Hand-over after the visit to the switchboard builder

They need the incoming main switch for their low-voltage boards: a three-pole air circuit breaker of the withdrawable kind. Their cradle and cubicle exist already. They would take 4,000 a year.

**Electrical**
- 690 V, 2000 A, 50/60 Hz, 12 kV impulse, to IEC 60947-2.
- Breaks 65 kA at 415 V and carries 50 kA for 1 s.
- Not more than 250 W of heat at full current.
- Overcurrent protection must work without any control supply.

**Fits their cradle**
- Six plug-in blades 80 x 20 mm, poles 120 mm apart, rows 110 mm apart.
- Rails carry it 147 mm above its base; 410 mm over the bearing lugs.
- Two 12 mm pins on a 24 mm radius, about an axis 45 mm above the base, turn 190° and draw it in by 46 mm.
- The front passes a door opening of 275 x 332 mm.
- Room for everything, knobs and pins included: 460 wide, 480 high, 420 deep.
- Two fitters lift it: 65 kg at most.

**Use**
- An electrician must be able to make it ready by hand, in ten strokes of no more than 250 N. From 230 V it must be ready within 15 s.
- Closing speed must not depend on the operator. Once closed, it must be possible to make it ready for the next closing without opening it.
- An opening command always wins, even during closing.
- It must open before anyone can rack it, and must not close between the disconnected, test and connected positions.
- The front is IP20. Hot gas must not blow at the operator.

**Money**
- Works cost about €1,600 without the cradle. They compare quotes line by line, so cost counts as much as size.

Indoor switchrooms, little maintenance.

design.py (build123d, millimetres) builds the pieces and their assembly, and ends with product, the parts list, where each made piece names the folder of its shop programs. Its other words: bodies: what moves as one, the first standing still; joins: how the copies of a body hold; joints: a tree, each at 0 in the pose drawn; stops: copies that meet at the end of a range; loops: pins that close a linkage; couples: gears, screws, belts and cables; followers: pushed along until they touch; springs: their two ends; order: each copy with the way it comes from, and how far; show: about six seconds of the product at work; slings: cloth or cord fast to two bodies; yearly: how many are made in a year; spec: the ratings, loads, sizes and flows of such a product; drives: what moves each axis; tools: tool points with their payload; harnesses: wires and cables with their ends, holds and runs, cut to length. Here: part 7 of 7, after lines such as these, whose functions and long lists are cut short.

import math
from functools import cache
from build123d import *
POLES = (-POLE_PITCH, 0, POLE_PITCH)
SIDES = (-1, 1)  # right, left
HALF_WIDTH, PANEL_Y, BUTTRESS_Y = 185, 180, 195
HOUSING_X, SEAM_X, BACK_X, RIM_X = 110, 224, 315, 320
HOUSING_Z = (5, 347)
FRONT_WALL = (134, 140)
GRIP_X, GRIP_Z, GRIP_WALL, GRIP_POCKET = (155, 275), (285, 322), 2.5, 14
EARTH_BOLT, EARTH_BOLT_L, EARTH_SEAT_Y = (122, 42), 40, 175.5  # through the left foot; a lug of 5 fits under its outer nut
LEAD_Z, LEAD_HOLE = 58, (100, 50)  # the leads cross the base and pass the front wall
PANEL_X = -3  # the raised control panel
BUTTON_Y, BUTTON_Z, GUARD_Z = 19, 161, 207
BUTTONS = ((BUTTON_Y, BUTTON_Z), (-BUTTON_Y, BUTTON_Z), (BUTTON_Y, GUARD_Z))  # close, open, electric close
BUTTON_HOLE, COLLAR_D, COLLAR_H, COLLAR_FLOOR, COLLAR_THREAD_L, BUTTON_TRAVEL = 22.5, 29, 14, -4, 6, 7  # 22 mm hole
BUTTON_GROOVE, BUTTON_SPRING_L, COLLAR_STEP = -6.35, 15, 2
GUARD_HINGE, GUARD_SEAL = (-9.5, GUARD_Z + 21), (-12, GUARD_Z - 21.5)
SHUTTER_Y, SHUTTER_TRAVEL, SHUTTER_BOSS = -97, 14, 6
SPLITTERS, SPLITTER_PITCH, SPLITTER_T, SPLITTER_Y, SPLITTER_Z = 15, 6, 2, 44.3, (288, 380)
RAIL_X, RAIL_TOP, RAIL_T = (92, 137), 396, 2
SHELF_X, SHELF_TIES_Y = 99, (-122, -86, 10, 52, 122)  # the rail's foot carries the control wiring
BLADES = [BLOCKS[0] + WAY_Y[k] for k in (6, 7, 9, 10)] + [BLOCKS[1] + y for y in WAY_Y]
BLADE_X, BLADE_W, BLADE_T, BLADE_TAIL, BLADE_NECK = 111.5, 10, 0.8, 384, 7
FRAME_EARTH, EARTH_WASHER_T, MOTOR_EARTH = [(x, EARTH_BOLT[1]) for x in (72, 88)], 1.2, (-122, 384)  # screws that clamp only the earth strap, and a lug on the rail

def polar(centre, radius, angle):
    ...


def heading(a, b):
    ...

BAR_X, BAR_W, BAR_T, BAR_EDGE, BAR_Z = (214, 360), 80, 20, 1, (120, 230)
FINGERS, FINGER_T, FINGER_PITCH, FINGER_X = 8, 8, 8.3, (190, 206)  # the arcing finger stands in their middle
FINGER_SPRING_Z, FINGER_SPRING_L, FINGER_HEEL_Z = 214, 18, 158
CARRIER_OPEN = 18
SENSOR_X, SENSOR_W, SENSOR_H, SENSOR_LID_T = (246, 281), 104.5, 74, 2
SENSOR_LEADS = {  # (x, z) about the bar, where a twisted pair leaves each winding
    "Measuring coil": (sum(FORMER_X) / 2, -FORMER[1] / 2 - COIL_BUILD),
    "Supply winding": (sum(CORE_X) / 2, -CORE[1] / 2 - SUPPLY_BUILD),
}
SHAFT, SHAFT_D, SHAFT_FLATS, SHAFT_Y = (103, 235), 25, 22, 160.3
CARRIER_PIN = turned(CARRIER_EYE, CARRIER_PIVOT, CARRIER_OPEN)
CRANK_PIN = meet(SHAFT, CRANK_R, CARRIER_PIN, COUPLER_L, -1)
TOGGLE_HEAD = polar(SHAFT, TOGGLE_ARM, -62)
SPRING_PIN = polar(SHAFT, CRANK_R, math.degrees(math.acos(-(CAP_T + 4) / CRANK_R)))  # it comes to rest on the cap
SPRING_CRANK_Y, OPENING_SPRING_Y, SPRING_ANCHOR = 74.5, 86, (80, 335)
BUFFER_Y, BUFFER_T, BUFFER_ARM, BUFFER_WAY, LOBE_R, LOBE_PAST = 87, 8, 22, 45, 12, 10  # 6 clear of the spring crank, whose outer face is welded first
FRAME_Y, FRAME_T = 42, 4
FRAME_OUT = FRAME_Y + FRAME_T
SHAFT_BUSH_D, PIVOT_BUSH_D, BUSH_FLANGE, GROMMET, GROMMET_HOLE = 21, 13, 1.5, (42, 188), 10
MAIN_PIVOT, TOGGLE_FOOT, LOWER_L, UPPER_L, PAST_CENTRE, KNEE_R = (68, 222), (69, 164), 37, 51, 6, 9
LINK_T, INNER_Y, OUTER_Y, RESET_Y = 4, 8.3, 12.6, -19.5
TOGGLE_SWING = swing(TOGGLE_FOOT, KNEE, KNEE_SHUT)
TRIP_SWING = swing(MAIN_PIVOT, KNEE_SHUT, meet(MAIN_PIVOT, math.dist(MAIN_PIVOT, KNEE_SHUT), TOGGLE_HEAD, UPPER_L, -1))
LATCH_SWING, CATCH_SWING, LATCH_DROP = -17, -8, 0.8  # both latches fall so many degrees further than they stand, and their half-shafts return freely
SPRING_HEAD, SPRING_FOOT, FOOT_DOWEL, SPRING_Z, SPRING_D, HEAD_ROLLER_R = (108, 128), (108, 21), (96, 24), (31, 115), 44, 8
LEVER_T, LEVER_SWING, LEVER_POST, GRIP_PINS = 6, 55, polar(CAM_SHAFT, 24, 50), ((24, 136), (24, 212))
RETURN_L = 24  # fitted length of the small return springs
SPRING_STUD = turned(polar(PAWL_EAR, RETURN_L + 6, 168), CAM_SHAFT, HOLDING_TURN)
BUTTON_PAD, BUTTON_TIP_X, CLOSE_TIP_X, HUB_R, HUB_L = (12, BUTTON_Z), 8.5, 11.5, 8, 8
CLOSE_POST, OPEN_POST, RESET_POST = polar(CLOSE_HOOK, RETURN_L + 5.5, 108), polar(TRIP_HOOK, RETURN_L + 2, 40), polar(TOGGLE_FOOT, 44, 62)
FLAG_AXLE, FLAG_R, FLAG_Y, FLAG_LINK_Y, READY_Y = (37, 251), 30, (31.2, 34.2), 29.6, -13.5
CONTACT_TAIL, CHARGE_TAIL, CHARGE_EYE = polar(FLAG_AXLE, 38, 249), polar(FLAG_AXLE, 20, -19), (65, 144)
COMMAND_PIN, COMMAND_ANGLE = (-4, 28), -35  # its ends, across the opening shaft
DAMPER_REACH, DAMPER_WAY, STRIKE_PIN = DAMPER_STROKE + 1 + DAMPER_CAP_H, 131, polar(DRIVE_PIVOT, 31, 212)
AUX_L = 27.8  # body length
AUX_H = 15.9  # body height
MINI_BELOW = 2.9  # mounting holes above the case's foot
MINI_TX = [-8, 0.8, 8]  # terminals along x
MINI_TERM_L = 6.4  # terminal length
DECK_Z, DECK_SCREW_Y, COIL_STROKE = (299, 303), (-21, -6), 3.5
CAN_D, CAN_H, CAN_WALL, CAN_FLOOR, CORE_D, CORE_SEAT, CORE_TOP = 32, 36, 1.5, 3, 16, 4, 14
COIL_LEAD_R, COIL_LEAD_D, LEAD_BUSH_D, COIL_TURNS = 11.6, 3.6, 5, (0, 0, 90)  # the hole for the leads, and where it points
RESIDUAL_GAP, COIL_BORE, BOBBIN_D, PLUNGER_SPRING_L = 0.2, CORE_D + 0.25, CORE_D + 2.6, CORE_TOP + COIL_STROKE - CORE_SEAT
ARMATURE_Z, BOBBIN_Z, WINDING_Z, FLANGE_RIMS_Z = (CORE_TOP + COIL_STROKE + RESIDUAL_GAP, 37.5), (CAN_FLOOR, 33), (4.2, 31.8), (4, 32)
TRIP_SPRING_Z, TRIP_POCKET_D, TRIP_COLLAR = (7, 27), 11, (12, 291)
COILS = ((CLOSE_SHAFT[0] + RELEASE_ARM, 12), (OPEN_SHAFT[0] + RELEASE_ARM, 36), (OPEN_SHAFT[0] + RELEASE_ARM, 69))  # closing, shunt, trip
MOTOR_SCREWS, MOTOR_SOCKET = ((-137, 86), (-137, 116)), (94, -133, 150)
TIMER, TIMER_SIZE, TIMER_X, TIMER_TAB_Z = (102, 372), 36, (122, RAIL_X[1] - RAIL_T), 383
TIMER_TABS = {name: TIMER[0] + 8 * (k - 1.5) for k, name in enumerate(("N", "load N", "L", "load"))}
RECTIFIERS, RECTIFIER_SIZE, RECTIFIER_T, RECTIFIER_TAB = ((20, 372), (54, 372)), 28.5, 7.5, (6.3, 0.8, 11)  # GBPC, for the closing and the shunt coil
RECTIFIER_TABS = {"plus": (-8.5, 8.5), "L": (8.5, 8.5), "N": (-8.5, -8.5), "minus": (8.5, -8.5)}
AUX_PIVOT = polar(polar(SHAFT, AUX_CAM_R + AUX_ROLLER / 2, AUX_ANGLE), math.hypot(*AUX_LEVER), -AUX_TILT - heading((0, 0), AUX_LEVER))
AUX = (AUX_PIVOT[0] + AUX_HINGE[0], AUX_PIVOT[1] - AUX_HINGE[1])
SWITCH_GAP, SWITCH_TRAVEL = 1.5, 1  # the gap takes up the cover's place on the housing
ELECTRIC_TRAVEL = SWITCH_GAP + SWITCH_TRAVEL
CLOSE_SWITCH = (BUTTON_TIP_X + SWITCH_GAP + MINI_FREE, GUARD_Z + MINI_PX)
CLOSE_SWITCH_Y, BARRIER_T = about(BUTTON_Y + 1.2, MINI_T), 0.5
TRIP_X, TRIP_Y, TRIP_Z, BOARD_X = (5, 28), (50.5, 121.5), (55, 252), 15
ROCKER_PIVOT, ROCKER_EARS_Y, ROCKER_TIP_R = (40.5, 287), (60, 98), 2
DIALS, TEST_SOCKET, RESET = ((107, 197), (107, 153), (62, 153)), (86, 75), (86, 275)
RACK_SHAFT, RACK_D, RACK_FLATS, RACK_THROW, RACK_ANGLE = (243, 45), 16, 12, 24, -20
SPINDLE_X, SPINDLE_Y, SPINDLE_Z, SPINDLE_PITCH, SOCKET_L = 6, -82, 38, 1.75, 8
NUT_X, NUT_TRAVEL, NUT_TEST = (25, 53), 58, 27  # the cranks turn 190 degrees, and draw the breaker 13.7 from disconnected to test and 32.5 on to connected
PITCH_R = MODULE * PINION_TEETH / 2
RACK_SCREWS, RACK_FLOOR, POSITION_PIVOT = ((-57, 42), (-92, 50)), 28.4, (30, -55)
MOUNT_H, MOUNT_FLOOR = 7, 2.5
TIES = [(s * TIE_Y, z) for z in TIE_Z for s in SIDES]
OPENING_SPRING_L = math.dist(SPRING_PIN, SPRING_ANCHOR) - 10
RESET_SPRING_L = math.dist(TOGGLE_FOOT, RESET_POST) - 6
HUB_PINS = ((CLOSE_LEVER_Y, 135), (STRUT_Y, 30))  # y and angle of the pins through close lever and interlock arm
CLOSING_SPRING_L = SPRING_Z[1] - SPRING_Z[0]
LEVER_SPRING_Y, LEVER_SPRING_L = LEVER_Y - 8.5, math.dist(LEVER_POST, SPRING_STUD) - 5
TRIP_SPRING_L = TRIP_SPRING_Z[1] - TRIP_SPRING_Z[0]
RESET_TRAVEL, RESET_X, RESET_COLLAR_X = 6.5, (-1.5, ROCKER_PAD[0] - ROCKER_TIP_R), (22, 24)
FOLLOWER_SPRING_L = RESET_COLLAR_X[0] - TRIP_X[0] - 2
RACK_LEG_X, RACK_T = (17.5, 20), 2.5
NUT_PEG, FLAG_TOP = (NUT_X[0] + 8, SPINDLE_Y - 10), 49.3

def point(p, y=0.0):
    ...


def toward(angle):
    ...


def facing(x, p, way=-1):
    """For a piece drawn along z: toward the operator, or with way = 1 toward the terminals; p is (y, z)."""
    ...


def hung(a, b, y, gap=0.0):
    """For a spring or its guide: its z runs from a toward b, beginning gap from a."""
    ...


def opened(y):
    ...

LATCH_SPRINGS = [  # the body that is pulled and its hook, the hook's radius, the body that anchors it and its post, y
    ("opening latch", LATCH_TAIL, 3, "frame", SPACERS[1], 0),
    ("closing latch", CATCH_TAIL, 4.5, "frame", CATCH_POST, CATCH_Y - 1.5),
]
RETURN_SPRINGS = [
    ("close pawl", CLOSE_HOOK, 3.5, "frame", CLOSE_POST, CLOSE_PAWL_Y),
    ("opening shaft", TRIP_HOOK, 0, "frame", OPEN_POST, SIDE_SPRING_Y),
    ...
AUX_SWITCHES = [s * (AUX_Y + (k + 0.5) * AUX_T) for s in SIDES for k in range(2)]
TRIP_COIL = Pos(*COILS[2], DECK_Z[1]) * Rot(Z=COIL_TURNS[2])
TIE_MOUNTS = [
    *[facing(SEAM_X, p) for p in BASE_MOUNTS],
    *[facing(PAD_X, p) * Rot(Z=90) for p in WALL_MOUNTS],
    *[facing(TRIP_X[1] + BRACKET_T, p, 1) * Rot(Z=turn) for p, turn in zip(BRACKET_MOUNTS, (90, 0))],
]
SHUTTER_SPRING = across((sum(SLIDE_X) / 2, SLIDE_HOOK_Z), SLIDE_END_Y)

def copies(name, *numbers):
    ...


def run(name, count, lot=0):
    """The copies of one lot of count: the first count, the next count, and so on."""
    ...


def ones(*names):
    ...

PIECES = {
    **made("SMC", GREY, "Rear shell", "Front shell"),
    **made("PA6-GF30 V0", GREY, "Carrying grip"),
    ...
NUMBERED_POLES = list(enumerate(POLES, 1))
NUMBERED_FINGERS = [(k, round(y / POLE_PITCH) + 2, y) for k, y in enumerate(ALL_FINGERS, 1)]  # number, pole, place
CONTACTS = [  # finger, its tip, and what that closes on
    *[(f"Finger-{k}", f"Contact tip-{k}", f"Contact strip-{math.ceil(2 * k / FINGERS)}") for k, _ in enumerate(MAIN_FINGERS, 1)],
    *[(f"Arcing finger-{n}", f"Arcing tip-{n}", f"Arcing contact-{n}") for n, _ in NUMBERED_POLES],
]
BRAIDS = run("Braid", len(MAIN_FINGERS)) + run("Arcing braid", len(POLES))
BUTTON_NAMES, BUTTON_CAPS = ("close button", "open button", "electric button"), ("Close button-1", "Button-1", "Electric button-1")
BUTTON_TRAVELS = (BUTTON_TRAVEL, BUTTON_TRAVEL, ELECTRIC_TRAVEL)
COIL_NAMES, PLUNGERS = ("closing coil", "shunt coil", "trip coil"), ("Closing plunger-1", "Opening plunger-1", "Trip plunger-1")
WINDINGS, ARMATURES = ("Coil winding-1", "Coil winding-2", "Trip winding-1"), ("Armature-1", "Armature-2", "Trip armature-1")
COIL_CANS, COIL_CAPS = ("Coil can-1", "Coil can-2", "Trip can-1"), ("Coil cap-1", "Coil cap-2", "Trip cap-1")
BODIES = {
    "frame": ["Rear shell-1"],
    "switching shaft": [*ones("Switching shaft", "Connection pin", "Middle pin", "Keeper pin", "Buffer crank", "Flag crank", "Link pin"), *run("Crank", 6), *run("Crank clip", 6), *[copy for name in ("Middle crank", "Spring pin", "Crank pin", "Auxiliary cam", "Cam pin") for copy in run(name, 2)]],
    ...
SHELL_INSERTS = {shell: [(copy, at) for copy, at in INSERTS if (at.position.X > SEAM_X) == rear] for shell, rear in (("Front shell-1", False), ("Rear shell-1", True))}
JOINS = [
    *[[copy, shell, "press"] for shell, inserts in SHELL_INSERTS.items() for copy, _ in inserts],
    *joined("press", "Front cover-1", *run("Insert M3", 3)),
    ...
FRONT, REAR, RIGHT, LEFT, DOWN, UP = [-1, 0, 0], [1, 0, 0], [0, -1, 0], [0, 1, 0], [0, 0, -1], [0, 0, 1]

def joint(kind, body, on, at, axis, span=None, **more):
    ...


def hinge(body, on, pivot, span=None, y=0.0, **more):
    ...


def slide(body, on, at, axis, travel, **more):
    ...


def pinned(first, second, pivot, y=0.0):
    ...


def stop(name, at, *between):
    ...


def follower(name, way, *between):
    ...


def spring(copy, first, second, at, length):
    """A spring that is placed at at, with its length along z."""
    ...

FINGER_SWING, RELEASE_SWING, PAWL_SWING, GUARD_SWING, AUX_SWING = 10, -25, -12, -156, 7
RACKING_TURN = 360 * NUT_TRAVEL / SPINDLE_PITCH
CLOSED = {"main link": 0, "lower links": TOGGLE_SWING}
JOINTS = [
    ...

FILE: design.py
    *[slide(name, "frame", (PANEL_X, *p), REAR, travel) for name, p, travel in zip(BUTTON_NAMES, BUTTONS, BUTTON_TRAVELS)],
    slide("close switch", "frame", (BUTTON_TIP_X + SWITCH_GAP, *BUTTONS[2]), REAR, SWITCH_TRAVEL),
    *[slide(name, "frame", (*p, DECK_Z[1]), DOWN, COIL_STROKE) for name, p in zip(COIL_NAMES, COILS)],
    *[hinge(f"auxiliary {n}", "frame", AUX_PIVOT, (0, AUX_SWING), y) for n, y in enumerate(AUX_SWITCHES, 1)],
    *[joint("hinge", f"dial {n}", "frame", (BOARD_X, *p), REAR, holds_by=[f"Dial-{n}", f"Dial switch-{n}"]) for n, p in enumerate(DIALS, 1)],
    hinge("reset rocker", "frame", ROCKER_PIVOT, (-28, 0), RESET[0]),
    slide("reset button", "frame", (0, *RESET), FRONT, RESET_TRAVEL),
    hinge("guard", "frame", GUARD_HINGE, (GUARD_SWING, 0), BUTTON_Y, holds_by="hand"),
    slide("shutter", "frame", (0, SHUTTER_Y, SPINDLE_Z), RIGHT, SHUTTER_TRAVEL),
    joint("hinge", "racking spindle", "frame", (RACK_LEG_X[0], SPINDLE_Y, SPINDLE_Z), FRONT, (0, RACKING_TURN), after={"shutter": SHUTTER_TRAVEL}),
    slide("racking nut", "frame", (sum(NUT_X) / 2, SPINDLE_Y, SPINDLE_Z), REAR, NUT_TRAVEL),
    hinge("racking shaft", "frame", RACK_SHAFT),
    joint("hinge", "position flag", "frame", (*POSITION_PIVOT, 48), UP),
]
LOOPS = [
    pinned("upper links", "switching shaft", TOGGLE_HEAD),
    *[pinned(f"coupler {n}", f"carrier {n}", CARRIER_PIN, y) for n, y in NUMBERED_POLES],
    pinned("contact link", "contact flag", CONTACT_TAIL, FLAG_LINK_Y),
    {"between": ["position flag", "racking nut"], "type": "slot", "at": [*NUT_PEG, 48], "axis": UP, "along": [*polar((0, 0), 1, heading(POSITION_PIVOT, NUT_PEG)), 0]},
]
STOPS = [
    stop("lever", 0, "Charging lever-1", "Pawl stud-1"),
    stop("lever", LEVER_SWING, "Charging lever-1", "Pawl stud-1"),
    stop("lower links", TOGGLE_SWING, "Knee roller-1", "Main link-2"),
    stop("lower links", 0, "Spring pin-1", "Mount cap-1"),
    stop("closing latch", LATCH_DROP, "Closing latch-1", "Latch stop-1"),
    *[stop(name, 0, f"Button clip-{n}", f"Button collar-{n}") for n, name in enumerate(BUTTON_NAMES, 1)],
    *[stop(name, BUTTON_TRAVELS[n - 1], BUTTON_CAPS[n - 1], f"Button collar-{n}") for n, name in enumerate(BUTTON_NAMES, 1)],
    *[stop(name, 0, *pair) for name, *pair in zip(COIL_NAMES, (*PLUNGERS[:2], ARMATURES[2]), (*COIL_CAPS[:2], "Trip pole-1"))],
    *[stop(name, COIL_STROKE, *pair) for name, *pair in zip(COIL_NAMES, run("Armature shim", 3), (*run("Coil core", 2), COIL_CANS[2]))],
    stop("opening rod", 0, "Opening rod-1", "Link pin-4"),
    stop("guard", 0, "Guard cap-1", "Guard base-1"),
    *[stop("shutter", at, "Shutter-1", "Front cover-1") for at in (0, SHUTTER_TRAVEL)],
    stop("racking nut", 0, "Racking nut-1", "Short stop sleeve-1"),
    stop("racking nut", NUT_TRAVEL, "Racking nut-1", "Long stop sleeve-1"),
]
FOLLOWERS = [
    follower("driving lever", 1, "Cam roller-1", "Cam-1"),
    follower("spring head", 1, "Spring head-1", "Spring roller-1"),
    follower("damper", -1, "Damper rod-1", "Strike pin-1"),
    follower("charge rod", -1, "Charge rod-1", "Lifting pin-1"),
    follower("charge flag", -1, "Tail pin-1", "Charge rod-1"),
    follower("closing latch", 1, "Closing latch-1", "Stop cam-1"),
    follower("closing shaft", 1, "Closing shaft-1", "Closing latch-1"),
    follower("closing shaft", 1, "Close pawl-1", BUTTON_CAPS[0]),
    follower("closing shaft", 1, "Close lever-1", PLUNGERS[0]),
    follower("close pawl", -1, "Close pawl-1", "Kick pin-1"),
    follower("open lever", 1, "Open lever-1", BUTTON_CAPS[1]),
    follower("opening rod", -1, "Opening rod-1", "Rod pin-1", "Interlock slide-1", "Feeler-1"),
    follower("opening shaft", 1, "Opening shaft-1", *run("Opening latch", 2)),
    follower("opening shaft", 1, "Trip plate-1", "Opening rod-1", *PLUNGERS[1:]),
    follower("opening latch", 1, "Latch roller-1", "Main link-2"),
    follower("buffer", 1, "Buffer rod-1", "Buffer crank-1"),
    follower("driving pawl", 1, "Pawl-1", "Driving ratchet-1"),
    follower("holding pawl", 1, "Pawl-2", "Holding ratchet-1"),
    follower("ready flag", -1, "Ready flag-1", "Contact flag-1", "Charge flag-1", "Command pin-1"),
    follower("interlock strut", -1, "Interlock strut-1", "Ready flag-1", "Interlock arm-1"),
    follower("close switch", -1, "Close switch plunger-1", BUTTON_CAPS[2]),
    follower("reset rocker", 1, "Reset rocker-1", PLUNGERS[2]),
    follower("reset button", -1, "Reset button-1", "Reset rocker-1"),
    *[follower(f"finger {k}", -1, tip, fixed) for k, (_, tip, fixed) in enumerate(CONTACTS, 1)],
    *[follower(f"auxiliary {n}", -1, f"Auxiliary lever-{n}", f"Auxiliary cam-{(n + 1) // 2}") for n in range(1, 5)],
]
SPRINGS = [
    spring("Closing spring-1", "frame", "spring head", Pos(SPRING_FOOT[0], 0, SPRING_Z[0]), CLOSING_SPRING_L),
    *[spring(f"Opening spring-{n}", "switching shaft", "frame", hung(SPRING_PIN, SPRING_ANCHOR, s * OPENING_SPRING_Y, 5), OPENING_SPRING_L) for n, s in enumerate(SIDES, 1)],
    *[spring(f"Finger spring-{k}", f"finger {k}", f"carrier {n}", opened(y) * facing(FINGER_X[0], (0, FINGER_SPRING_Z)), FINGER_SPRING_L) for k, n, y in NUMBERED_FINGERS],
    spring("Reset spring-1", "lower links", "frame", hung(TOGGLE_FOOT, RESET_POST, RESET_Y, 4), RESET_SPRING_L),
    spring("Lever spring-1", "lever", "frame", hung(LEVER_POST, SPRING_STUD, LEVER_SPRING_Y, 2), LEVER_SPRING_L),
    spring("Return spring-7", "shutter", "frame", SHUTTER_SPRING, RETURN_L),
    *[
        spring(f"{name}-{n}", pulled, anchor, hung(hook, post, y, r), RETURN_L)
        for name, places in (("Return spring", RETURN_SPRINGS), ("Latch spring", LATCH_SPRINGS)) for n, (pulled, hook, r, anchor, post, y) in enumerate(places, 1)
    ],
    *[spring(f"Button spring-{n}", "frame", name, facing(PANEL_X - COLLAR_FLOOR, p), BUTTON_SPRING_L) for n, (name, p) in enumerate(zip(BUTTON_NAMES, BUTTONS), 1)],
    *[spring(f"Plunger spring-{n}", "frame", name, Pos(*p, DECK_Z[1] + CORE_SEAT), PLUNGER_SPRING_L) for n, (name, p) in enumerate(zip(COIL_NAMES[:2], COILS), 1)],
    spring("Trip spring-1", "trip coil", "frame", TRIP_COIL * Pos(0, 0, TRIP_SPRING_Z[0]), TRIP_SPRING_L),
    spring("Follower spring-1", "reset button", "frame", facing(RESET_COLLAR_X[0], RESET), FOLLOWER_SPRING_L),
]


def put(what, way=None, travel=30, **more):
    return {"put": [what] if isinstance(what, str) else list(what), **({"from": way, "travel": travel} if way else {}), **more}


def led(what, *path):
    return put(what, path=[list(move) for move in path])


def both(name, count=1, travel=30, lot=0):
    """count copies from the right, then as many from the left."""
    return [put(run(name, count, 2 * lot + k), way, travel) for k, way in enumerate((RIGHT, LEFT))]


def group(name, first, *rest):
    return {"group": name, "steps": [put(first), *rest]}


def shell_group(shell):
    return group(shell[:-2].lower(), shell, *[put(copy, list(at.z_axis.direction), 30) for copy, at in SHELL_INSERTS[shell]])


def pole_groups(n):
    numbers, across_fingers = [k for k, pole, _ in NUMBERED_FINGERS if pole == n], toward(CARRIER_OPEN)
    return [
        *[group(f"finger {k}", CONTACTS[k - 1][0], put(CONTACTS[k - 1][1], across_fingers), put(BRAIDS[k - 1], DOWN)) for k in numbers],
        group(f"carrier {n}", f"Carrier-{n}", put(copies("Finger spring", *numbers), across_fingers, 50)),
        group(
            f"pole {n}", f"Lower bar-{n}", put(f"Bar block-{n}", UP), *[put(f"@finger {k}", FRONT, 50) for k in numbers],
            put(f"@carrier {n}", toward(CARRIER_OPEN + 180), 60), put(f"Finger pin-{n}", LEFT, 100), put(run("Finger clip", 2, n - 1), across_fingers, 60),
            *both("Carrier bearing", lot=n - 1), *both("Bearing screw", 2, lot=n - 1),
            put(f"Carrier pivot-{n}", LEFT, 110), put(f"Coupler-{n}", FRONT), put(f"Coupler pin-{n}", LEFT, 70), put(run("Coupler clip", 2, n - 1), FRONT),
        ),
        group(f"runner {n}", f"Arc runner-{n}", put(f"Arcing contact-{n}", FRONT)),
        group(f"upper terminal {n}", f"Upper bar-{n}", put(f"Bar block-{n + 3}", DOWN), put(run("Contact strip", 2, n - 1), FRONT), put(f"@runner {n}", UP), put(run("Runner screw", 2, n - 1), UP, 60)),
        group(f"core {n}", f"Sensor core-{n}", put(f"Supply winding-{n}", in_place="wound")),
        group(f"former {n}", f"Coil former-{n}", put(f"Measuring coil-{n}", in_place="wound")),
        group(f"sensor {n}", f"Sensor case-{n}", put(f"@former {n}", REAR), put(f"@core {n}", REAR), put(f"Sensor potting-{n}", in_place="poured")),
        group(f"splitters {n}", f"Chute wall-{2 * n - 1}", put(run("Splitter", SPLITTERS, n - 1), LEFT), put(f"Chute wall-{2 * n}", LEFT)),
        group(
            f"chute {n}", f"Chute body-{n}", put(f"@splitters {n}", UP, 120), put(f"Arc guide-{n}", DOWN, 110), put(run("Guide screw", 2, n - 1), DOWN),
            *[put(f"{name}-{n}", UP) for name in ("Chute filter", "Chute spacer", "Chute baffle", "Chute cover")], put(run("Chute cover screw", 2, n - 1), UP),
        ),
    ]


def coil_groups(n):
    bobbin, cap = group(f"bobbin {n}", f"Coil bobbin-{n}", put(WINDINGS[n - 1], in_place="wound")), (f"cap {n}", COIL_CAPS[n - 1], put(f"Lead bush-{n}", UP))
    if COIL_NAMES[n - 1] == "trip coil":  # the plunger is pressed into the armature through the can's nose
        return [bobbin, group(*cap, put("Trip magnet-1", DOWN), put("Trip pole-1", DOWN)), group("trip armature", ARMATURES[n - 1], put(f"Armature shim-{n}", DOWN)), group(
            f"coil {n}", COIL_CANS[n - 1], put(f"@bobbin {n}", UP, 50), put("@trip armature", UP, 50),
            put(PLUNGERS[n - 1], DOWN), put("Trip spring-1", UP, 40), put(f"@cap {n}", UP),
        )]
    return [
        bobbin, group(*cap), group(f"plunger {n}", PLUNGERS[n - 1], put(ARMATURES[n - 1], UP), put(f"Armature shim-{n}", DOWN, 190)),
        group(
            f"coil {n}", COIL_CANS[n - 1], put(f"Coil core-{n}", UP, 45), put(f"@bobbin {n}", UP, 40), put(f"Coil potting-{n}", in_place="poured"),
            put(f"Plunger spring-{n}", UP, 40), put(f"@plunger {n}", UP, 200), put(f"@cap {n}", UP),
        ),
    ]


def auxiliary_group(n, bracket, way, outer, inner):
    switches = [put([f"Auxiliary switch-{k}", f"Auxiliary lever-{k}"], way) for k in (outer, inner)]
    return group(f"auxiliary switches {n}", bracket, *switches, put(run("Auxiliary switch screw", 2, n - 1), way))


def each_pole(name):
    return [f"@{name} {n}" for n, _ in NUMBERED_POLES]


MECHANISM_ORDER = [
    group("cams", "Charging shaft-1", *both("Cam", travel=90), put("Long cam spacer-1", RIGHT, 90), put("Short cam spacer-1", LEFT), put("Stop cam-1", LEFT)),
    group("yoke", "Yoke bridge-1", put(run("Yoke leg", 2), toward(DAMPER_WAY + 180))),
    group("damper", ones("Damper", "Damper rod"), *[put(copy, toward(DAMPER_WAY + 180), 90) for copy in ("Damper nut-1", "@yoke", "Damper nut-2")]),
    group("spring guide", "Spring foot-1", put("@damper", FRONT, 60), put(["Axle-2", "Foot dowel-1"], LEFT, 100), put("Closing spring-1", UP, 90), put("Spring head-1", UP, 90)),
    group("left driving lever", "Driving lever-2", put("Roller axle-2", RIGHT), put("Kick pin-1", LEFT)),
    group(
        "drive", "Driving lever-1", put(ones("Axle", "Driving pin", "Head pin", "Strike pin", "Roller axle", "Lifting pin"), LEFT), put("Spring roller-1", LEFT, 80), put("@left driving lever", LEFT),
        *both("Cam roller"), put(run("Roller clip", 2), FRONT), put("@cams", DOWN, 110), put("@spring guide", DOWN, 90),
    ),
    group("latch roller", "Latch roller-1", put("Roller bush-1", LEFT)),
    group("latch", "Latch axle-1", put("Opening latch-1", RIGHT, 60), put(run("Latch pin", 2), LEFT, 50), put("@latch roller", LEFT, 60), put("Opening latch-2", LEFT, 60)),
    group("ready indicator", "Ready flag-1", put("Interlock strut-1", LEFT)),
    group(
        "toggle", "Main axle-1", put("@ready indicator", LEFT, 90), *[put(plate, LEFT, 70) for plate in run("Main link", 3)], put(run("Link dowel", 3), LEFT, 60),
        *both("Lower link", travel=50), put("Toggle pin-1", RIGHT, 60), put("Knee roller-1", REAR),
        put("Reset spring-1", RIGHT, 40), put("@latch", UP),
    ),
    group("close rocker", "Close lever-1", put("Close pawl-1", LEFT), put(copies("Link pin", 8, 9), LEFT)),
    group(
        "closing release", "Closing shaft-1", put("@close rocker", LEFT, 50), put("Interlock arm-1", RIGHT, 50), *[put(f"Hub pin-{n}", toward(angle)) for n, (_, angle) in enumerate(HUB_PINS, 1)],
        put("Open lever-1", RIGHT, 40), put(copies("Shaft clip", 5, 6), DOWN), put("Rod pin-1", RIGHT, 40),
    ),
    group("charge indicator", "Flag axle-1", put(run("Flag clip", 2), FRONT), put("Charge flag-1", RIGHT, 50), put("Tail pin-1", RIGHT)),
    group("contact indicator", "Contact flag-1", put("Contact link-1", RIGHT, 40), put("Flag pin-1", RIGHT, 40), put("Flag pin clip-1", FRONT)),
    group("left plate", "Left frame plate-1", put(["Shaft bush-2", "Pivot bush-2", "Grommet-1"], LEFT, 40), put(["Outer ring-2", "Inner ring-2"], LEFT), put("Closing latch-1", RIGHT), put(ones("Shoulder pin", "Short post", "Long post", "Latch stop"), RIGHT, 40)),
    group(
        "cranks", "Switching shaft-1", *both("Middle crank", travel=180), put("Flag crank-1", LEFT, 190),
        *[put(plate, RIGHT, 100) for plate in copies("Crank", 5, 2, 1)], *[put(plate, LEFT, 100) for plate in ("Crank-6", "Buffer crank-1", "Crank-3", "Crank-4")], put(run("Mount cap", 2), FRONT, 50),
        *both("Spring pin", travel=100), *both("Auxiliary cam"), put(run("Cam pin", 2), UP, 40),
    ),
    group("hand lever", "Charging lever-1", put(["Pawl-1", "Short post-2"], LEFT), put("Pawl pin-1", LEFT), put("Short post-3", RIGHT), put("Return spring-4", LEFT)),
    group(
        "mechanism", "Right frame plate-1", put(ones("Pawl stud", "Spring stud", "Shaft bush", "Pivot bush"), RIGHT, 40), put(ones("Outer ring", "Inner ring"), RIGHT),
        put("Stud washer-1", LEFT), put("Stud screw-1", LEFT), put([*ones("Opening rod", "Charge rod"), "Long post-2", *copies("Short post", 4, 5)], LEFT),
        put(copies("Link pin", 4, 5, 6, 7), LEFT, 40), put("@charge indicator", LEFT, 40), put("Return spring-6", LEFT, 100),
        put(["@drive", "@toggle", "@closing release"], LEFT, 170), put(copies("Flag clip", 3, 4), FRONT, 50), put("Opening shaft-1", LEFT, 110), put("Command pin-1", toward(COMMAND_ANGLE + 180), 80),
        put("@contact indicator", LEFT, 80), put([*run("Spacer", 2), "Anchor axle-1"], LEFT, 180), put("@left plate", LEFT, 90), put(run("Shaft clip", 4), FRONT, 50),
        put("Switch block-1", FRONT), put(ones("Close switch", "Close switch plunger", "Close switch terminals"), FRONT), put("Switch barrier-1", FRONT),
        *[led(screw, (0, -31, 0), (0, 0, -20), (-30, 0, 0)) for screw in copies("Close switch screw", 2, 1)],
        led("Trip plate-1", (0, 0, 3), (-60, 0, 0)), put(run("Plate screw", 3), UP, 90), put(run("Latch spring", 2), REAR, 60), put("Return spring-1", FRONT),
        led("Return spring-2", (0, 6, 0), (0, 0, 80)), led("Return spring-3", (0, -8, 0), (8, 0, 0), (0, 0, 120)), put("Deck bar-1", UP, 70), *both("Frame screw", 3, 90),
        put("Holding ratchet-1", RIGHT, 110), put("Pawl-2", RIGHT, 110), put("Stud sleeve-1", RIGHT, 110), put(["Driving ratchet-1", "Return spring-5"], RIGHT, 110),
        put("Ratchet shim-1", RIGHT, 110), put("@hand lever", RIGHT, 110), put("Stud clip-1", REAR, 40), put("Lever collar-1", RIGHT, 60), put("Collar screw-1", DOWN), put("Lever spring-1", RIGHT, 90),
        put("Lever shield-1", FRONT, 80), put(run("Shield screw", 2), RIGHT, 80), put("Lever grip-1", FRONT, 40), put(ones("Grip pin", "Long grip pin"), RIGHT, 60),
        put("Coil deck-1", UP, 50), put(run("Deck screw", 2), UP, 60), put(["@coil 1", "@coil 2"], UP, 210),
    ),
]
ORDER = [
    *[shell_group(shell) for shell in SHELL_INSERTS],
    *[step for n, _ in NUMBERED_POLES for step in pole_groups(n) + coil_groups(n)],
    *MECHANISM_ORDER,
    group("motor", ones("Motor case", "Motor output"), put(run("Motor grommet", 2), REAR), led(run("Motor grommet", 2, 1), (-4, 0, 0), (0, -30, 0)), put(run("Motor sleeve", 2), REAR)),
    auxiliary_group(1, "Right auxiliary bracket-1", LEFT, 2, 1),
    auxiliary_group(2, "Left auxiliary bracket-1", RIGHT, 4, 3),
    group("racking rocker", "Racking shaft-1", put("Racking pinion-1", RIGHT, 110), put("Rack-1", DOWN)),
    *[group(f"racking crank {n}", f"Racking crank-{n}", put(f"Racking stud-{n}", way)) for n, way in ((1, RIGHT), (2, LEFT))],
    group(
        "racking drive", "Racking bracket-1", put(ones("Racking nut", "Position post"), UP), put(ones("Short stop sleeve", "Long stop sleeve"), UP),
        put("Racking spindle-1", FRONT, 130), put("Thrust washer-1", REAR), put("Thrust nut-1", REAR),
    ),
    group("trip board", "Trip board-1", *[put([f"Dial switch-{n}", f"Dial-{n}"], FRONT) for n in (1, 2, 3)], put("Test socket-1", FRONT)),
    group(
        "trip unit", "Trip case-1", put(["@trip board", "Follower spring-1"], REAR), put([*run("Board screw", 4), "Reset button-1"], REAR, 40), put("Trip bracket-1", REAR),
        put([*run("Case screw", 4), "Reset rocker-1", *copies("Tie mount", 11, 12)], REAR, 110), put("Rocker pin-1", LEFT, 50), put(copies("Tie mount screw", 11, 12), REAR, 110),
    ),
    group("rail", "Terminal rail-1", put(run("Rectifier", 2), FRONT, 60), put(run("Rectifier screw", 2), FRONT, 60), put(run("Rectifier nut", 2), REAR)),
    *[group(f"terminals {n}", f"Terminal block-{n}", put([blade for blade, holder, _ in JOINS if holder == f"Terminal block-{n}"], UP, 50)) for n in (1, 2)],

    group(
        "cover", "Front cover-1", put(run("Insert M3", 3), REAR, 140), put([*run("Window", 4), *run("Button collar", 3), *ones("Rating label", "Racking label", "Number label", "Shutter", "Pane")], FRONT),
        put([*run("Button spring", 3), *run("Sealing screw", 3)], FRONT), put(BUTTON_CAPS, FRONT), *[led(clip, (0, 8, 0), (140, 0, 0)) for clip in run("Button clip", 3)],
        put(run("Collar nut", 3), REAR, 140), put("Guard base-1", FRONT), put("Guard cap-1", FRONT), put("Guard pin-1", LEFT, 190), put("Interlock slide-1", REAR, 140), put(run("Shutter screw", 2), REAR, 140),
        put("Return spring-7", REAR, 140), put("Post screw-1", REAR, 140),
    ),
    put("@rear shell"), put(each_pole("upper terminal"), FRONT, 140), put(each_pole("pole"), FRONT, 150), put(run("Bar washer", 12), REAR, 140), put(run("Bar screw", 12), REAR, 140),
    put("@racking rocker", FRONT, 180), put(run("Tie mount", 3), FRONT, 100), put(run("Tie mount screw", 3), FRONT, 100),
    put(each_pole("sensor"), REAR, 120), put(run("Sensor lid", 3), REAR, 100), put(run("Lid screw", 6), REAR, 100),
    put("@front shell", FRONT, 230), put(copies("Tie mount", *range(4, 11)), FRONT, 40), put(copies("Tie mount screw", *range(4, 11)), FRONT, 40),
    put(run("Shaft mount", 2), FRONT, 120), put(run("Mount screw", 2), FRONT, 130), put(run("Tie washer", 6), REAR, 80), put(run("Tie bolt", 6), REAR, 240),
    put("@racking drive", FRONT, 120), *[led(screw, (-12, 0, 0), (0, 0, 20), (-130, 0, 0)) for screw in copies("Bracket screw", 3, 4)],
    put(run("Rack washer", 2), RIGHT, 120), put(run("Rack screw", 2), RIGHT, 120),
    put("@cranks", FRONT, 130), put(run("Cap screw", 2), FRONT, 120),
    led(ones("Middle pin", "Connection pin"), (0, -29, 0), (-120, 0, 0)), put("Keeper pin-1", toward(heading(SHAFT, CRANK_PIN) - 90), 100),
    *both("Crank pin", travel=110), *[led(f"Upper link-{n}", (0, 8 * s, 0), (-130, 0, 0)) for n, s in enumerate(SIDES, 1)],
    put(run("Crank clip", 6), FRONT, 120), put("@mechanism", FRONT, 140), *[led(f"Tie nut-{n}", (-14, 0, 0), (0, y, 0), (-130, 0, 0)) for n, (y, _) in enumerate(TIES[:4], 1)],
    led("Knee pin-1", (0, -110, 0), (-130, 0, 0)), put("Knee clip-1", FRONT, 120), led("Link pin-1", (0, 72, 0), (-120, 0, 0)),
    led("Buffer bracket-1", (0, 0, -14), (0, 2.5, 0), (-120, 0, 0)), put(run("Long cap screw", 2), FRONT, 120),
    put(ones("Buffer", "Buffer rod"), toward(BUFFER_WAY + 180), 60), put("Buffer nut-1", toward(BUFFER_WAY + 180), 80), *both("Opening spring", travel=140),
    put("Feeler-1", LEFT, 240), put("Position flag-1", FRONT, 60), *[led(pin, (0, 0, 6), (-50, 0, 0)) for pin in copies("Link pin", 2, 3)],
    led("@motor", (0, -20, 0), (-140, 0, 0)), led(run("Motor washer", 2), (-4, 0, 0), (0, -6, 0), (-130, 0, 0)), put(run("Motor screw", 2), FRONT, 140),
    put(["@auxiliary switches 1", "@auxiliary switches 2", "@trip unit"], FRONT, 140), put("Bond washer-3", UP, 60), put("Bond screw-3", UP, 60),
    put([*run("Auxiliary bracket screw", 4), *run("Bracket screw", 2)], FRONT, 140), put("@coil 3", UP, 90),
    put("@rail", UP, 50), put(run("Rail screw", 2), UP, 100), *both("Bond washer", travel=170), *both("Bond screw", travel=170),
    put(["Pulse timer-1", "Bond washer-4"], FRONT, 140), put(["Timer screw-1", "Bond screw-4"], FRONT, 140),
    put("Earth strap-1", FRONT, 140), put(run("Frame earth washer", 2), LEFT, 170), put(run("Frame earth screw", 2), LEFT, 170),
    put(["@terminals 1", "@terminals 2", *copies("Terminal block", 3, 4)], UP), put(run("Block screw", 8), UP, 50), put("Right ear-1", RIGHT, 80), put("Left ear-1", LEFT, 80), put(run("Ear screw", 4), REAR, 200),
    put(["Right foot-1", "Side label-1"], RIGHT), put("Earth sleeve-1", LEFT), put("Left foot-1", LEFT), *both("Foot screw", 4), *both("Carrying grip"),
    put("@racking crank 1", RIGHT), put("@racking crank 2", LEFT), *both("Racking crank screw"),
    *[led(copy, (0, -EARTH_BOLT_L - 2, 0), (0, 0, -20), (-60, 0, 0)) for copy in ("Earth washer-3", "Earth bolt-1")],
    *[put(copy, LEFT) for copy in ("Earth washer-1", "Earth back nut-1", "Earth washer-2", "Earth nut-1")],
    *[led(screw, (0, side * 10.4, 0), (end * 20, 0, 0), (0, side * 30, 0)) for lot, side in enumerate(SIDES) for screw, end in zip(run("Grip screw", 2, lot), SIDES)],
    put(each_pole("chute"), UP, 160), put(run("Chute front screw", 3) + run("Chute rear screw", 3), UP, 100),
    put("@cover", FRONT, 150), put(run("Cover washer", 4), FRONT, 150), put(run("Cover screw", 4), FRONT, 150),
]


# Wiring
def wire_end(copy, by, at, out, **more):
    return {"on": copy, "by": by, "at": list(at), "out": out, **more}


def mount_tie(n, bundle, **more):
    at = TIE_MOUNTS[n - 1] * Pos(0, 0, MOUNT_H + bundle / 2)
    return {"tie": f"Tie mount-{n}", "at": list(at.position), "along": list(at.x_axis.direction), **more}


def coil_leads(n):
    """They are threaded through the cap's bush before their plug goes on."""
    return wire_end(WINDINGS[n], "lead", (*polar(COILS[n], COIL_LEAD_R, COIL_TURNS[n]), DECK_Z[1] + WINDING_Z[1]), UP, row=LEFT, pitch=1.75)


def sensor_leads(winding, n):
    """They are soldered to the winding's ends, threaded through the case's wall and potted in; their plug goes on ahead of the front wall."""
    x, z = SENSOR_LEADS[winding]
    return wire_end(f"{winding}-{n}", "solder", (x, POLES[n - 1], BAR_Z[0] + z), DOWN, row=LEFT, pitch=1.75, after=f"{winding}-{n}")


def coil_plug(n, out, **more):
    """One half of the inline pair by which a release coil is changed."""
    return {"by": "Micro-Fit 2", "at": [COIL_PLUG[0], COILS[n][1], COIL_PLUG[1]], "out": out, "row": REAR, **more}


def covered(cover, *runs):
    return [{"via": via, "cover": cover} for via in runs]


PULSED = 0.3  # A; the coils take pulses (2.7 A at 230 V, the trip coil 0.6 A for 10 ms), which are listed by their rms

# Protection, 24 V from the sensors' supply windings (2000 A to 0.4 A; the board shorts them while its store is full).
# The trip board reads the measuring coils and fires the trip coil.
SENSOR_HARNESS = {
    "name": "Sensors", "after": "@sensor 3",
    "ends": {
        **{f"{name} {n}": sensor_leads(winding, n) for n, _ in NUMBERED_POLES for name, winding in zip(("coil", "winding"), SENSOR_LEADS)},
        "board": {"board": "Trip board-1", "ref": "J1", "after": "Bracket screw-1", "fitted_in_place": True},
    },
    "holds": {
        **{f"base {n}": mount_tie(n, 5) for n, _ in NUMBERED_POLES},
        "fork": {"at": [190, LEAD_HOLE[0] + 4, LEAD_HOLE[1] + 4], "along": FRONT},
        "wall": mount_tie(10, 6, after="Tie mount screw-10"),
    },
    "runs": [
        *covered("twisted", *[
            [f"{name} {n}", length + further, [x, y, BAR_Z[0] - SENSOR_H / 2 - 4], [232, y + aside, 68], hold]
            for (n, y), (hold, length) in zip(NUMBERED_POLES, (("base 1", 84), ("base 2", 84), ("fork", 92)))
            for (name, aside, further), (x, _) in zip((("coil", 2, 0), ("winding", -2, 6)), SENSOR_LEADS.values())
        ]),
        *covered("sleeve", ["base 1", 122, "base 2", 57, "base 3", 35, "fork", 105, [FRONT_WALL[1], *LEAD_HOLE], [122, LEAD_HOLE[0], 60], "wall", 125, [100, 96, 116], "board"]),
    ],
    "wires": [
        [net, f"{name} {n}.{pin}", f"board.{4 * n - 3 + k}", f"AWG24 {colour}", amps] for n, _ in NUMBERED_POLES for k, (net, name, pin, colour, amps) in enumerate((
            (f"L{n}_S1", "winding", 1, "red", 0.4), (f"L{n}_M", "coil", 1, "white", 0.001), (f"L{n}_S2", "winding", 2, "black", 0.4), ("VREF", "coil", 2, "grey", 0.001),
        ))
    ],
}
TRIP_HARNESS = {
    "name": "Trip coil", "after": "@coil 3",
    "ends": {"coil": coil_leads(2), "board": {"board": "Trip board-1", "ref": "J2", "fitted_in_place": True}},
    "holds": {"bracket": mount_tie(11, 3)},
    "runs": covered("twisted", ["coil", 130, [50, 85, 344], [48, 104, 325], [41, 104, 280], "bracket", 45, [42, 95, 226], "board"]),
    "wires": [["+24V", "board.1", "coil.1", "AWG24 red", PULSED], ["TRIP", "board.2", "coil.2", "AWG24 black", PULSED]],
}

# Control, 230 V from the cradle through the blades; its fuses are in the switchboard (2 A for the motor, T 1 A for each coil).
# The gear motor runs by its limit switch. The guarded button or a contact afar feeds the timer, which gives the closing
# coil one pulse through auxiliary switch 3: a command that stays on neither heats the coil nor closes a second time.
# Switch 1 ends the shunt coil's pulse. Each of the two coils has a bridge rectifier behind its switch. Switches 2 and 4 signal.
AUX_TABS = {  # (x, z) where the receptacle sits, and the way out
    "COM": ((AUX[0] + 9, AUX[1] - AUX_H / 2 - 1), DOWN),
    "NO": ((AUX[0] - AUX_L / 2 - 1, AUX[1] - 1.5), FRONT),
    "NC": ((AUX[0] - AUX_L / 2 - 1, AUX[1] + 4.5), FRONT),
}
CONTROL_NETS = [  # net, from, to, colour, amps
    ("MOTOR_L", "X1.1", "motor.1", "brown", 1), ("MOTOR_N", "X2.1", "motor.2", "blue", 1), ("CHARGED_COM", "X3.1", "motor.3", "grey", 2), ("CHARGED_NO", "X4.1", "motor.4", "grey", 2),
    ("SHUNT_L", "X5.1", "S1 COM.1", "brown", PULSED), ("SHUNT_WATCH", "X6.1", "S1 NC.1", "grey", PULSED), ("SHUNT", "S1 NO.1", "V2 L.1", "black", PULSED), ("SHUNT_N", "V2 N.1", "X10.1", "blue", PULSED),
    ("CLOSE_L", "X11.1", "button.1", "brown", PULSED), ("CLOSE", "X12.1", "button.2", "black", PULSED), ("CLOSE", "button.2", "timer L.1", "black", PULSED), ("CLOSE_WATCH", "X13.1", "S3 NO.1", "grey", PULSED),
    ("PULSE", "timer load.1", "S3 COM.1", "black", PULSED), ("CLOSING", "S3 NC.1", "V1 L.1", "black", PULSED),
    ("CLOSING_N", "V1 N.1", "timer load N.1", "blue", PULSED), ("CLOSE_N", "timer N.1", "X14.1", "blue", PULSED), ("PE", "motor.5", "rail.1", "green-yellow", 1),
    *[
        (f"{net}_{tab.upper()}", f"V{n} {tab}.1", f"{COIL_NAMES[n - 1]}.{pin}", colour, PULSED)
        for n, net in enumerate(("CLOSING", "SHUNT"), 1) for pin, (tab, colour) in enumerate((("plus", "red"), ("minus", "white")), 1)
    ],
    *[(f"S{n}_{tab}", f"X{first + k}.1", f"S{n} {tab}.1", "grey", 2) for n, first in ((2, 7), (4, 15)) for k, tab in enumerate(AUX_TABS)],
]
COIL_PLUG = (84, 368)
BLADE_LEADS = (36, 39, 45, 49, 41, 44, 48, 55, 60, 70, 65, 60, 55, 50, 46, 42, 39)
TIMER_LEADS, RECTIFIER_LEADS = (75, 70, 60, 55), ((75, 60, 60, 52), (55, 55, 40, 40))
AUX_LEADS = {"COM": (60, 50), "NO": (90, 85), "NC": (100, 95)}  # inner and outer switch
CONTROL_HARNESS = {
    "name": "Control", "after": "Ear screw-1",
    "ends": {
        **{f"X{n}": wire_end(f"Contact blade-{n}", "spade 4.8", (BLADE_X, y, BLADE_TAIL + 7), DOWN, row=REAR) for n, y in enumerate(BLADES, 1)},
        **{f"S{n} {tab}": wire_end(f"Auxiliary switch-{n}", "spade 4.8", point(at, y), out, row=LEFT) for n, y in enumerate(AUX_SWITCHES, 1) for tab, (at, out) in AUX_TABS.items()},
        "motor": wire_end("Motor case-1", "Mini-Fit 2x3", MOTOR_SOCKET, RIGHT, row=REAR),
        "rail": wire_end("Bond screw-4", "ring M4", (TIMER_X[1], *MOTOR_EARTH), DOWN, row=FRONT),
        **{f"timer {tab}": wire_end("Pulse timer-1", "spade 4.8", (TIMER_X[0] - 1, y, TIMER_TAB_Z), FRONT, row=UP) for tab, y in TIMER_TABS.items()},
        **{
            f"V{n} {tab}": wire_end(f"Rectifier-{n}", "spade 6.3", (TIMER_X[1] - RECTIFIER_T - 3, y + aside, z + up), FRONT, row=UP)
            for n, (y, z) in enumerate(RECTIFIERS, 1) for tab, (aside, up) in RECTIFIER_TABS.items()
        },
        "button": wire_end("Close switch terminals-1", "solder", (CLOSE_SWITCH[0] + MINI_BELOW + MINI_TERM_L, sum(CLOSE_SWITCH_Y) / 2, CLOSE_SWITCH[1] - sum(MINI_TX[:2]) / 2), REAR, row=DOWN, pitch=MINI_TX[1] - MINI_TX[0]),
        **{name: coil_plug(n, UP, mates=f"{name.capitalize()}.plug", keyed="by colour") for n, name in enumerate(COIL_NAMES[:2])},
    },
    "holds": {
        **{f"shelf {n}": {"tie": "Terminal rail-1", "at": [SHELF_X + 2.5, y, HOUSING_Z[1] + RAIL_T + 3.5], "along": LEFT} for n, y in enumerate(SHELF_TIES_Y, 1)},
        **{f"{side} {level + 1}": mount_tie(4 + 2 * level + k, 7) for level in range(3) for k, side in enumerate(("right", "left"))},
        "bracket": mount_tie(12, 4),
    },
    "runs": [
        *[[f"X{n}", length, f"shelf {1 + (n > 4) + (n > 9)}"] for n, length in enumerate(BLADE_LEADS, 1)],
        ["shelf 1", 37, "shelf 2", 98, "shelf 3", 43, "shelf 4"],
        ["rail", 47, "shelf 1"],
        *[[f"timer {tab}", length, [90, y, 370], "shelf 5"] for (tab, y), length in zip(TIMER_TABS.items(), TIMER_LEADS)],
        *[
            [f"V{n} {tab}", length, [92, y + aside, z + up - 8], "shelf 4"]
            for n, ((y, z), lengths) in enumerate(zip(RECTIFIERS, RECTIFIER_LEADS), 1) for (tab, (aside, up)), length in zip(RECTIFIER_TABS.items(), lengths)
        ],
        *covered(
            "ties", ["shelf 1", 95, [93, -137, 346], [98, -152, 322], "right 1", 48, "right 2", 66, [116, -170, 208], "right 3", 65, [108, -165, 153], "motor"],
            ["shelf 4", 72, "shelf 5", 95, [93, 137, 346], [98, 152, 322], "left 1", 48, "left 2", 66, [116, 170, 208], "left 3"],
        ),
        *covered("sleeve", ["left 3", 145, [105, 160, 160], [78, 128, 176], "bracket", 90, point(GROMMET, FRAME_OUT + 4), point(GROMMET, FRAME_Y - 6), [40, 22, 196], "button"]),
        *covered("twisted", ["closing coil", 78, [92, 20, 390], "shelf 4"], ["shunt coil", 68, [93, 36, 389], "shelf 4"]),
        *[
            [f"{'left' if y > 0 else 'right'} 3", AUX_LEADS[tab][(n - 1) % 2], *([[116, (y + math.copysign(167, y)) / 2, 161]] if tab == "COM" else [[105, y + math.copysign(8, y), 164], [77, y, 191]]), f"S{n} {tab}"]
            for n, y in enumerate(AUX_SWITCHES, 1) for tab in AUX_TABS
        ],
    ],
    "wires": [[net, first, second, f"0.5 mm2 {colour}", amps] for net, first, second, colour, amps in CONTROL_NETS],
}
COIL_HARNESSES = [
    {
        "name": COIL_NAMES[n].capitalize(), "after": "Ear screw-1",
        "ends": {"coil": coil_leads(n), "plug": coil_plug(n, DOWN, mates=f"Control.{COIL_NAMES[n]}", fitted_in_place=True)},
        "runs": covered("twisted", ["coil", length, [COILS[n][0] + 17, COILS[n][1], 344], [76, COILS[n][1], 345], "plug"]),
        "wires": [[f"{net}_PLUS", "plug.1", "coil.1", "0.5 mm2 red", PULSED], [f"{net}_MINUS", "plug.2", "coil.2", "0.5 mm2 white", PULSED]],
    }
    for n, (net, length) in enumerate((("CLOSING", 68), ("SHUNT", 42)))
]

# Main circuit, 690 V 2000 A: upper bar, strips, tips, fingers, braids, lower bar; as it opens, runner, arcing contact and arcing finger.
product = {
    "name": "Air circuit breaker 2000 A",
    "yearly": 4000,
    "pieces": PIECES,
    "bodies": BODIES,
    "joins": JOINS,
    "joints": JOINTS,
    "stops": STOPS,
    "loops": LOOPS,
    "couples": [
        {"follows": "racking nut", "drive": "racking spindle", "ratio": SPINDLE_PITCH / 360, "between": ["Racking nut-1", "Racking spindle-1"]},
        {"follows": "racking shaft", "drive": "racking nut", "ratio": math.degrees(1 / PITCH_R), "between": ["Racking pinion-1", "Rack-1"]},
    ],
    "followers": FOLLOWERS,
    "springs": SPRINGS,
    "slings": [[BRAIDS[k - 1], "frame", f"finger {k}"] for k, _, _ in NUMBERED_FINGERS],
    "drives": [{"joint": "charging shaft", "by": ["Motor case-1", "Motor output-1"], "rated": 40, "peak": 60, "speed": 36, "brake": False}],
    "harnesses": [SENSOR_HARNESS, TRIP_HARNESS, CONTROL_HARNESS, *COIL_HARNESSES],
    "order": ORDER,
    "show": [
        *[{"move": {"open button": travel}, "seconds": 0.2} for travel in (BUTTON_TRAVEL, 0)],
        {"move": {"shutter": SHUTTER_TRAVEL}, "seconds": 0.3},
        {"move": {"racking spindle": RACKING_TURN}, "seconds": 1, "steady": True},
        {"move": {"shutter": 0, "guard": -100}, "seconds": 0.4},
        {"move": {"electric button": ELECTRIC_TRAVEL, "closing coil": COIL_STROKE}, "seconds": 0.3},
        *[{"move": {"charging shaft": turn, **CLOSED, "lower links": toggle}, "seconds": 0.15, "steady": True} for turn, toggle in ((12, 6), (20, 27), (25, TOGGLE_SWING))],
        {"move": {"charging shaft": 30}, "seconds": 0.1, "steady": True},
        {"move": {"electric button": 0, "closing coil": 0, "guard": 0}, "seconds": 0.3},
        {"move": {"charging shaft": 58}, "seconds": 0.2, "steady": True},
        {"move": {"charging shaft": 58 + LEVER_SWING, "lever": LEVER_SWING}, "seconds": 0.7},
        {"move": {"lever": 0}, "seconds": 0.5},
        {"move": {"charging shaft": 360}, "seconds": 1.2, "steady": True},
        {"move": {"trip coil": COIL_STROKE}, "seconds": 0.2},
        {"move": {**CLOSED, "main link": TRIP_SWING}, "seconds": 0.3},
        {"move": {"main link": 0, "lower links": 0}, "seconds": 0.3},
        {"move": {"trip coil": 0}, "seconds": 0.3},
    ],
    "spec": {
        "grams": 57000,  # an estimate, without the cradle
        "size": [380, 416, 429],
        "volts": 690, "amps": 2000, "hz": 50, "ka": 65, "bil_kv": 12, "watts_lost": 220, "ip": "IP20",
        "mates": [[copy, "plug-in blade 80x20"] for copy in run("Lower bar", 3) + run("Upper bar", 3)] + [["Front cover-1", "22 mm hole", [PANEL_X, *p], FRONT] for p in BUTTONS],
        "swap": {"pull": FRONT, "grip": "Carrying grip-1", "release": "racking spindle", "live": False, "tools": True},
        "work": [{"drive": "charging shaft", "by": "motor", "out": "spring head", "travel": 33, "newtons": 3100, "rated": 40000}],
        "loads": [
            {"joint": "lever", "newtons": 250},
            {"on": "Carrying grip-1", "newtons": 560, "way": UP, "at": [sum(GRIP_X) / 2, -BUTTRESS_Y, GRIP_Z[1] - GRIP_WALL]},  # the whole weight on one grip
            {"on": "Upper bar-2", "newtons": 2500, "way": LEFT, "at": [BACK_X, 0, BAR_Z[1]]},  # between poles, as 65 kA peaks at 143
        ],
    },
}
